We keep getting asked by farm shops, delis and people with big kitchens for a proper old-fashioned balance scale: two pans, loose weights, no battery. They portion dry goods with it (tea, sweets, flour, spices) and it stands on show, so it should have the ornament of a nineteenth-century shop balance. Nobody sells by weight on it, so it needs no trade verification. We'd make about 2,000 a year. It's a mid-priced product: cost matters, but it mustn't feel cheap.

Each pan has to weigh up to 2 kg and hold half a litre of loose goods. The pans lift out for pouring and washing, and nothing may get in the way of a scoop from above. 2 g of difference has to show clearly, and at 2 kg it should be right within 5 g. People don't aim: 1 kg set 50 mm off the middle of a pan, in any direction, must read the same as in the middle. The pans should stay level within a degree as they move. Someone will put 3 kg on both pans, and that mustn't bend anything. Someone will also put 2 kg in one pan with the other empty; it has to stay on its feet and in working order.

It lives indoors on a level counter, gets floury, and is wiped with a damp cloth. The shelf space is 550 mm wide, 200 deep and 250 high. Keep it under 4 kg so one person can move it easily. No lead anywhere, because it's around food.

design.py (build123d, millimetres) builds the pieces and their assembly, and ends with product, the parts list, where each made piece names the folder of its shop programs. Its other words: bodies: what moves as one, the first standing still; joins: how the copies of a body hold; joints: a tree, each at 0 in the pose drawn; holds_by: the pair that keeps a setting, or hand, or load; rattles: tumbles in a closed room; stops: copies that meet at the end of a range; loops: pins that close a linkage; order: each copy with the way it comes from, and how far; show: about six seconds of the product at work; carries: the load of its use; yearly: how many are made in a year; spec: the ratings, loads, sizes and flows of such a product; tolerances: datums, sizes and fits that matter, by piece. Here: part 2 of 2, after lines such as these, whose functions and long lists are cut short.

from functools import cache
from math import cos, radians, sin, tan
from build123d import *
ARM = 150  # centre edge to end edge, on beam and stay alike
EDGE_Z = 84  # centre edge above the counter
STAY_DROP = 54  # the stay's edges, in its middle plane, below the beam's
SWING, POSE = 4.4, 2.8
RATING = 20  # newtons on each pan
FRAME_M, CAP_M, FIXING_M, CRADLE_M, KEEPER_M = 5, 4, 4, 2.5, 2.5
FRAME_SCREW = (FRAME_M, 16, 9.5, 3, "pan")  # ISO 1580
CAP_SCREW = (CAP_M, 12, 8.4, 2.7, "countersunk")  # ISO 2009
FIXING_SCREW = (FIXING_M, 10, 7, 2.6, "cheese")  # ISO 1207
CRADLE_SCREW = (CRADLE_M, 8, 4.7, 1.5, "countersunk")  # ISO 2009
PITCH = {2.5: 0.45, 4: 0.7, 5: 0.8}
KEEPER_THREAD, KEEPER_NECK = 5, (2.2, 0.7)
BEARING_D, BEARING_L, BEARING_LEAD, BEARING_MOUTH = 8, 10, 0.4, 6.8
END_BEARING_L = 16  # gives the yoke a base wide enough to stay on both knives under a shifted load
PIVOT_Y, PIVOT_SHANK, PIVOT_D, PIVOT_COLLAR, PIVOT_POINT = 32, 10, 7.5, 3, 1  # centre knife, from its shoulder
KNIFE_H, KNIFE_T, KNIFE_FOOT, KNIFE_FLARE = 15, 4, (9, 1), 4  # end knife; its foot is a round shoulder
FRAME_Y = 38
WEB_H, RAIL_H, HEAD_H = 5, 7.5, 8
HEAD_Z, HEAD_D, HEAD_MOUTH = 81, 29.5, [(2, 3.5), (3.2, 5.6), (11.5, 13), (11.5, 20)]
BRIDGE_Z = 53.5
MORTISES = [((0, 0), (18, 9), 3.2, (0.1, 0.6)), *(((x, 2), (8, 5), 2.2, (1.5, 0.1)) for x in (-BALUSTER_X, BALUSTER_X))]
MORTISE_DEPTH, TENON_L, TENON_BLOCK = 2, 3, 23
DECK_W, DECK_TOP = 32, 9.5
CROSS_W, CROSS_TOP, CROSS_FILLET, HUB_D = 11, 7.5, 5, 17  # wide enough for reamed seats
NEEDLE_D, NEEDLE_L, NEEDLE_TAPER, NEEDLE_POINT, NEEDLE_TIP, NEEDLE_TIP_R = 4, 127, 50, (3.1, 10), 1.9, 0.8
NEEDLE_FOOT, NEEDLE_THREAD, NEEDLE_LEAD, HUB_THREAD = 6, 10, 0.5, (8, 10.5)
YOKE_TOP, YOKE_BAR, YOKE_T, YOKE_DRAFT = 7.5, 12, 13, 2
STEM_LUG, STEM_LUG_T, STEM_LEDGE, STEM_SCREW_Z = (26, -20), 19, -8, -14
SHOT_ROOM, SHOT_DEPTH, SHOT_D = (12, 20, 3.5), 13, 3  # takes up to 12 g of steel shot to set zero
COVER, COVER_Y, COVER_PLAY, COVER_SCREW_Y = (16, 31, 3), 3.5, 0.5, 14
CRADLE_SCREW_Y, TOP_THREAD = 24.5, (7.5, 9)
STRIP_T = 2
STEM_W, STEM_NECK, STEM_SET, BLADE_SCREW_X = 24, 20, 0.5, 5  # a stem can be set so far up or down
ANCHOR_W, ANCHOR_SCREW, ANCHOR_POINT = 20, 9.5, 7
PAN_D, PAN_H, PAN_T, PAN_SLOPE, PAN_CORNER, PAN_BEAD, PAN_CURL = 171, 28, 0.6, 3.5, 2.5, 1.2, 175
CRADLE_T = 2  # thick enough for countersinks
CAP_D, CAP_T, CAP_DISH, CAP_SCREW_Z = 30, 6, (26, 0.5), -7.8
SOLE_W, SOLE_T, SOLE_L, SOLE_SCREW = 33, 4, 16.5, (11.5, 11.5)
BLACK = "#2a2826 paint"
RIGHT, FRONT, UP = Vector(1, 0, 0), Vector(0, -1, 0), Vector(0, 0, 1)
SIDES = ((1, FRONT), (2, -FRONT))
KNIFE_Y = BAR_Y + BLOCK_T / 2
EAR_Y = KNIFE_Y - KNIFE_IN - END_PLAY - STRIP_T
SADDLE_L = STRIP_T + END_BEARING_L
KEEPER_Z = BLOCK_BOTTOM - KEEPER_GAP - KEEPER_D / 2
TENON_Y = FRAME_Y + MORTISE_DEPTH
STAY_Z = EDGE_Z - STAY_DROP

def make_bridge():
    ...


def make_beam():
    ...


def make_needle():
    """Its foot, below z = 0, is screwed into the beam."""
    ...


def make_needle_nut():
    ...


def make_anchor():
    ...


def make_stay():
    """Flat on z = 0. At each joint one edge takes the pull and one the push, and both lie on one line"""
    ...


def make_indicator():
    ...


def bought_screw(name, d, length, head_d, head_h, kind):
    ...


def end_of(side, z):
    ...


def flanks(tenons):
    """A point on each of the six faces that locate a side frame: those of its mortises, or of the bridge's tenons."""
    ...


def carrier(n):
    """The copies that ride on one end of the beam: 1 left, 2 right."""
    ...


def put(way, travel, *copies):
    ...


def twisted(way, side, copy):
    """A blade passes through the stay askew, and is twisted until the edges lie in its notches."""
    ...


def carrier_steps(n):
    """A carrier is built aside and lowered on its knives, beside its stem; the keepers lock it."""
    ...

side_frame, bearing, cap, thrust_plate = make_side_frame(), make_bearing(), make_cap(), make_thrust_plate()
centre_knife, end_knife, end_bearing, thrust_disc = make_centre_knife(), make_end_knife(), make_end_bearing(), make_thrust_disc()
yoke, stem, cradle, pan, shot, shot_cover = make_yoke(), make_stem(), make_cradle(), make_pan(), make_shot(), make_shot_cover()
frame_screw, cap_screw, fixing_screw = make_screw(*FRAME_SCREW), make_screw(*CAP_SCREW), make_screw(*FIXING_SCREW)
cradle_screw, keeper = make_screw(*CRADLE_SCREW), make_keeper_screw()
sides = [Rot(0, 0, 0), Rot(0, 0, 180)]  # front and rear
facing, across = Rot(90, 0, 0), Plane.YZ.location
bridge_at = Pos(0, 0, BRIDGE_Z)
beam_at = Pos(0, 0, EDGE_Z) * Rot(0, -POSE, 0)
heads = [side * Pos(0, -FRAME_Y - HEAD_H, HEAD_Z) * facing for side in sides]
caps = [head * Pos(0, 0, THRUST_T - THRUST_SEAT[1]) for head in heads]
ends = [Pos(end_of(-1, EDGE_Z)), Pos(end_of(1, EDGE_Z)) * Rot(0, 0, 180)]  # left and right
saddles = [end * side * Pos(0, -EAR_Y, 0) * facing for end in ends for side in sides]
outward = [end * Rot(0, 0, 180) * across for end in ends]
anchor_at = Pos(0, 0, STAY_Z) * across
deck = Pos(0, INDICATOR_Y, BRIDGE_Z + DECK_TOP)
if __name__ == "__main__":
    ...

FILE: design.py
    assembly = Compound(children=[
        bridge_at * make_bridge(),  # Bridge-1
        *[side * Pos(0, -FRAME_Y, 0) * side_frame for side in sides],  # Side frame
        *[side * Pos(0, -FRAME_Y - HEAD_H, BRIDGE_Z) * facing * Rot(0, 0, 75) * frame_screw for side in sides],  # Frame screw
        *[head * Pos(0, EDGE_Z - HEAD_Z, -BEARING_L / 2) * bearing for head in heads],  # Bearing
        *[head * thrust_plate for head in heads],  # Thrust plate
        *[place * cap for place in caps],  # Cap
        *[place * Pos(0, CAP_SCREW_Z, CAP_T - CAP_DISH[1]) * Rot(0, 0, 50) * cap_screw for place in caps],  # Cap screw
        deck * make_indicator(),  # Indicator-1
        *[deck * Pos(x * SOLE_SCREW[0], -SOLE_SCREW[1], SOLE_T) * fixing_screw for x in (-1, 1)],  # Fixing screw
        anchor_at * Pos(0, 0, -STRIP_T / 2) * make_anchor(),  # Anchor-1
        *[anchor_at * Pos(x * BLADE_SCREW_X, ANCHOR_SCREW, STRIP_T / 2) * fixing_screw for x in (-1, 1)],  # Fixing screw
        Pos(0, 0, STAY_Z) * Rot(0, -POSE, 0) * Pos(0, 0, -STRIP_T / 2) * make_stay(),  # Stay-1
        beam_at * make_beam(),  # Beam-1
        beam_at * Pos(0, 0, CROSS_TOP) * make_needle(),  # Needle-1
        beam_at * Pos(0, 0, CROSS_TOP) * make_needle_nut(),  # Needle nut-1
        *[beam_at * side * Pos(0, -PIVOT_Y, 0) * facing * centre_knife for side in sides],  # Centre knife
        *[beam_at * Pos(x * ARM, 0, 0) * side * Pos(0, -KNIFE_Y, -KNIFE_H) * end_knife for x in (-1, 1) for side in sides],  # End knife
        *[end * yoke for end in ends],  # Yoke
        *[saddle * thrust_disc for saddle in saddles],  # Thrust disc
        *[saddle * Pos(0, 0, STRIP_T + END_BEARING_L / 2) * Rot(0, 0, 180) * end_bearing for saddle in saddles],  # End bearing
        *[saddle * Pos(0, KEEPER_Z, 0) * keeper for saddle in saddles],  # Keeper screw
        *[out * Pos(0, -STAY_DROP, -STRIP_T / 2) * stem for out in outward],  # Stem
        *[out * Pos(x * BLADE_SCREW_X, STEM_SCREW_Z, STRIP_T / 2) * fixing_screw for out in outward for x in (-1, 1)],  # Fixing screw
        *[end * Pos(0, 0, YOKE_TOP) * cradle for end in ends],  # Cradle
        *[end * Pos(0, y * CRADLE_SCREW_Y, YOKE_TOP + CRADLE_T) * cradle_screw for end in ends for y in (-1, 1)],  # Cradle screw
        *[end * Pos(0, y * SHOT_D, YOKE_TOP - SHOT_DEPTH + SHOT_D / 2) * shot for end in ends for y in (-1, 1)],  # Shot
        *[end * Pos(0, 0, YOKE_TOP) * shot_cover for end in ends],  # Shot cover
        *[end * Pos(0, COVER_SCREW_Y, YOKE_TOP + CRADLE_T) * cradle_screw for end in ends],  # Cradle screw
        *[end * Pos(0, 0, YOKE_TOP + CRADLE_T) * pan for end in ends],  # Pan
    ])

product = {
    "name": "Roberval counter balance",
    "yearly": 2000,
    "pieces": {
        "Side frame": {"folder": "side_frame", "material": "cast iron", "finish": BLACK},
        "Bridge": {"folder": "bridge", "material": "cast iron", "finish": BLACK},
        "Beam": {"folder": "beam", "material": "ductile iron", "finish": BLACK},
        "Yoke": {"folder": "yoke", "material": "ductile iron", "finish": BLACK},
        "Indicator": {"folder": "indicator", "material": "cast iron", "finish": BLACK},
        "Cap": {"folder": "cap", "material": "cast iron", "finish": BLACK},
        "Needle": {"folder": "needle", "material": "stainless steel 304", "finish": "steel",
                   "threads": [{"male": True, "d": NEEDLE_D, "pitch": PITCH[NEEDLE_D], "from": [0, 0, -NEEDLE_FOOT], "to": [0, 0, NEEDLE_THREAD - NEEDLE_FOOT]}]},
        "Centre knife": {"folder": "centre_knife", "material": "stainless steel 440C", "finish": "steel"},
        "End knife": {"folder": "end_knife", "material": "stainless steel 440C", "finish": "steel"},
        "Bearing": {"folder": "bearing", "material": "stainless steel 440C", "finish": "steel"},
        "End bearing": {"folder": "end_bearing", "material": "stainless steel 440C", "finish": "steel"},
        "Thrust plate": {"folder": "thrust_plate", "material": "stainless spring steel 301", "finish": "steel"},
        "Thrust disc": {"folder": "thrust_disc", "material": "stainless spring steel 301", "finish": "steel"},
        "Stay": {"folder": "stay", "material": "stainless spring steel 301", "finish": "steel"},
        "Stem": {"folder": "stem", "material": "stainless spring steel 301", "finish": "steel"},
        "Anchor": {"folder": "anchor", "material": "stainless spring steel 301", "finish": "steel"},
        "Cradle": {"folder": "cradle", "material": "mild steel S235", "finish": BLACK},
        "Shot cover": {"folder": "shot_cover", "material": "mild steel S235", "finish": BLACK},
        "Pan": {"folder": "pan", "material": "brass C260", "finish": "polished brass"},
        "Keeper screw": {"folder": "keeper_screw", "material": "cold-heading stainless steel 302HQ", "finish": "steel",
                         "threads": [{"male": True, "d": KEEPER_M, "pitch": PITCH[KEEPER_M], "from": [0, 0, -KEEPER_NECK[1]], "to": [0, 0, -KEEPER_THREAD]}]},
        "Frame screw": bought_screw("slotted pan head screw ISO 1580", *FRAME_SCREW),
        "Cap screw": bought_screw("slotted countersunk screw ISO 2009", *CAP_SCREW),
        "Cradle screw": bought_screw("slotted countersunk screw ISO 2009", *CRADLE_SCREW),
        "Fixing screw": bought_screw("slotted cheese head screw ISO 1207", *FIXING_SCREW),
        "Needle nut": {"bought": f"ISO4035 M{NEEDLE_D}", "material": "stainless steel A2", "finish": "steel"},
        "Shot": {"bought": f"BALL {SHOT_D}", "material": "stainless steel", "finish": "steel", "rattles": True},
    },
    "bodies": {
        "frame": ["Bridge-1"],
        "beam": ["Beam-1", "Needle-1", "Needle nut-1", "Centre knife-1", "Centre knife-2", *(f"End knife-{k}" for k in (1, 2, 3, 4))],
        "left pan": carrier(1),
        "right pan": carrier(2),
        "stay": ["Stay-1"],
    },
    "joins": [
        # the seats of the bearings grip about 250 degrees
        *([f"Bearing-{n}", f"Side frame-{n}", "press"] for n in (1, 2)),
        *([f"End bearing-{k}", f"Yoke-{(k + 1) // 2}", "press"] for k in (1, 2, 3, 4)),
        *([f"Centre knife-{n}", "Beam-1", "press"] for n in (1, 2)),
        *([f"End knife-{k}", "Beam-1", "press"] for k in (1, 2, 3, 4)),
        *([f"Pan-{n}", f"Cradle-{n}", "rests"] for n in (1, 2)),
    ],
    # each hinge is an edge that rocks on its seat and is kept there by weight
    "joints": [
        {"name": "swing", "type": "hinge", "on": "frame", "moves": "beam", "at": [0, 0, EDGE_Z], "axis": -FRONT, "range": [POSE - SWING, POSE + SWING], "holds_by": "load"},
        {"name": "left edge", "type": "hinge", "on": "beam", "moves": "left pan", "at": end_of(-1, EDGE_Z), "axis": FRONT, "range": [POSE - SWING, POSE + SWING]},
        {"name": "right edge", "type": "hinge", "on": "beam", "moves": "right pan", "at": end_of(1, EDGE_Z), "axis": FRONT, "range": [POSE - SWING, POSE + SWING]},
        {"name": "stay rock", "type": "hinge", "on": "frame", "moves": "stay", "at": [0, 0, STAY_Z], "axis": -FRONT, "range": [POSE - SWING, POSE + SWING]},
    ],
    # each pin is the line of a stem's two notches, with an edge of the stay in each
    "loops": [
        {"between": ["left pan", "stay"], "at": end_of(-1, STAY_Z), "axis": -FRONT},
        {"between": ["right pan", "stay"], "at": end_of(1, STAY_Z), "axis": -FRONT},
    ],
    "stops": [{"joint": "swing", "at": at, "between": ["Beam-1", "Side frame-1"]} for at in (POSE - SWING, POSE + SWING)],
    "order": [
        {"put": ["Bridge-1"]},
        put(RIGHT, 15, "Anchor-1"),
        put(RIGHT, 20, "Fixing screw-3", "Fixing screw-4"),
        twisted(-UP, 0, "Stay-1"),
        # a wedge-nosed punch holds each bearing's V upright, and drives it flush with the cap's seat or down on its thrust disc
        *(step for n, way in SIDES for step in (
            {"group": f"side {n}", "steps": [{"put": [f"Side frame-{n}"]}, put(way, 12, f"Bearing-{n}")]},
            put(way, 10, f"@side {n}"),
            put(way, 25, f"Frame screw-{n}"))),
        # one grooved bar drives both knives of an end, with their edges in line; the edges are stoned to equal arms, and the bare beam is filed to balance
        {"group": "beam", "steps": [
            {"put": ["Beam-1"]},
            *(put(way, 15, f"Centre knife-{n}") for n, way in SIDES),
            *(put(UP.rotate(Axis.Y, -POSE), 15, *copies) for copies in (
                ["End knife-1", "End knife-2"], ["End knife-3", "End knife-4"])),
            {"group": "needle", "steps": [{"put": ["Needle-1"]}, put(-UP.rotate(Axis.Y, -POSE), 15, "Needle nut-1")]},
            put(UP.rotate(Axis.Y, -POSE), 15, "@needle")]},
        put(UP, 45, "@beam"),
        put(RIGHT, 35, "Indicator-1"),
        put(UP, 45, "Fixing screw-1", "Fixing screw-2"),
        *(put(way, 20, f"{piece}-{n}") for n, way in SIDES for piece in ("Thrust plate", "Cap", "Cap screw")),
        # carriers are paired within 10 g and pans within 0.5 g; each stem is set until a load reads the same all over its pan
        *carrier_steps(1),
        *carrier_steps(2),
        # zero is set on the working balance, with shot through the cradles' windows
        put(UP, 20, "Shot-1", "Shot-2", "Shot-3", "Shot-4"),
        put(UP, 10, "Shot cover-1", "Shot cover-2"),
        put(UP, 15, "Cradle screw-5", "Cradle screw-6"),
        put(UP, 25, "Pan-1", "Pan-2"),
    ],
    "show": [{"move": {"swing": POSE + SWING * share}, "seconds": seconds} for share, seconds in ((1, 1.4), (-0.7, 1.3), (0.45, 1.2), (-0.2, 1.1), (0, 1))],
    "carries": [{"on": [f"Pan-{n}"], "newtons": RATING} for n in (1, 2)],
    "spec": {"size": [470, 171, 229],
             "loads": [{"on": "Pan-1", "newtons": RATING, "way": -UP, "at": end_of(-1, EDGE_Z + YOKE_TOP + CRADLE_T) - RIGHT * PAN_D / 3}]},

    # held close: what sets the arms, the knives' end play, and the frames on the bridge
    "tolerances": {
        "Beam": {"general": "ISO 2768-mK", "datums": [[ARM + 10, KNIFE_Y, -KNIFE_H], [0, PIVOT_Y - 5, 0]],
                 "features": [*({"at": [0, y * (PIVOT_Y - 5), 0], "size": "H7", "position": 0.04} for y in (-1, 1)),
                              *({"at": [0, y * PIVOT_Y, CROSS_TOP - 2], "place": 0.03} for y in (-1, 1)),
                              *({"at": [x * ARM, y * KNIFE_Y, -KNIFE_H - 5], "size": "H7", "position": 0.04} for x in (-1, 1) for y in (-1, 1))]},
        "Side frame": {"general": "ISO 2768-mK", "datums": [[HEAD_D / 3, -HEAD_H, HEAD_Z], [0, -HEAD_H / 2, EDGE_Z]],
                       "features": [*({"at": [x + 3.3, -MORTISE_DEPTH, BRIDGE_Z + z], "place": 0.05} for (x, z), *_ in MORTISES),
                                    *({"at": [x, -MORTISE_DEPTH / 2, BRIDGE_Z + z], "place": 0.02} for x, z in flanks(0))]},
        "Bridge": {"general": "ISO 2768-mK", "datums": [[FRAME_M, TENON_Y, 0], [0, 0, DECK_TOP]],
                   "features": [{"at": [FRAME_M, -TENON_Y, 0], "place": 0.05},
                                *({"at": [x, y * (TENON_Y - 1), z], "place": 0.02} for x, z in flanks(1) for y in (-1, 1))]},
        "Yoke": {"general": "ISO 2768-mK", "datums": [[0, EAR_Y, YOKE_TOP], [0, EAR_Y + SADDLE_L / 2, 0]],
                 "features": [{"at": [0, y * EAR_Y, 0], "place": 0.05} for y in (-1, 1)]},
        "Centre knife": {"general": "ISO 2768-fH"},
        "End knife": {"general": "ISO 2768-fH"},
    },
}
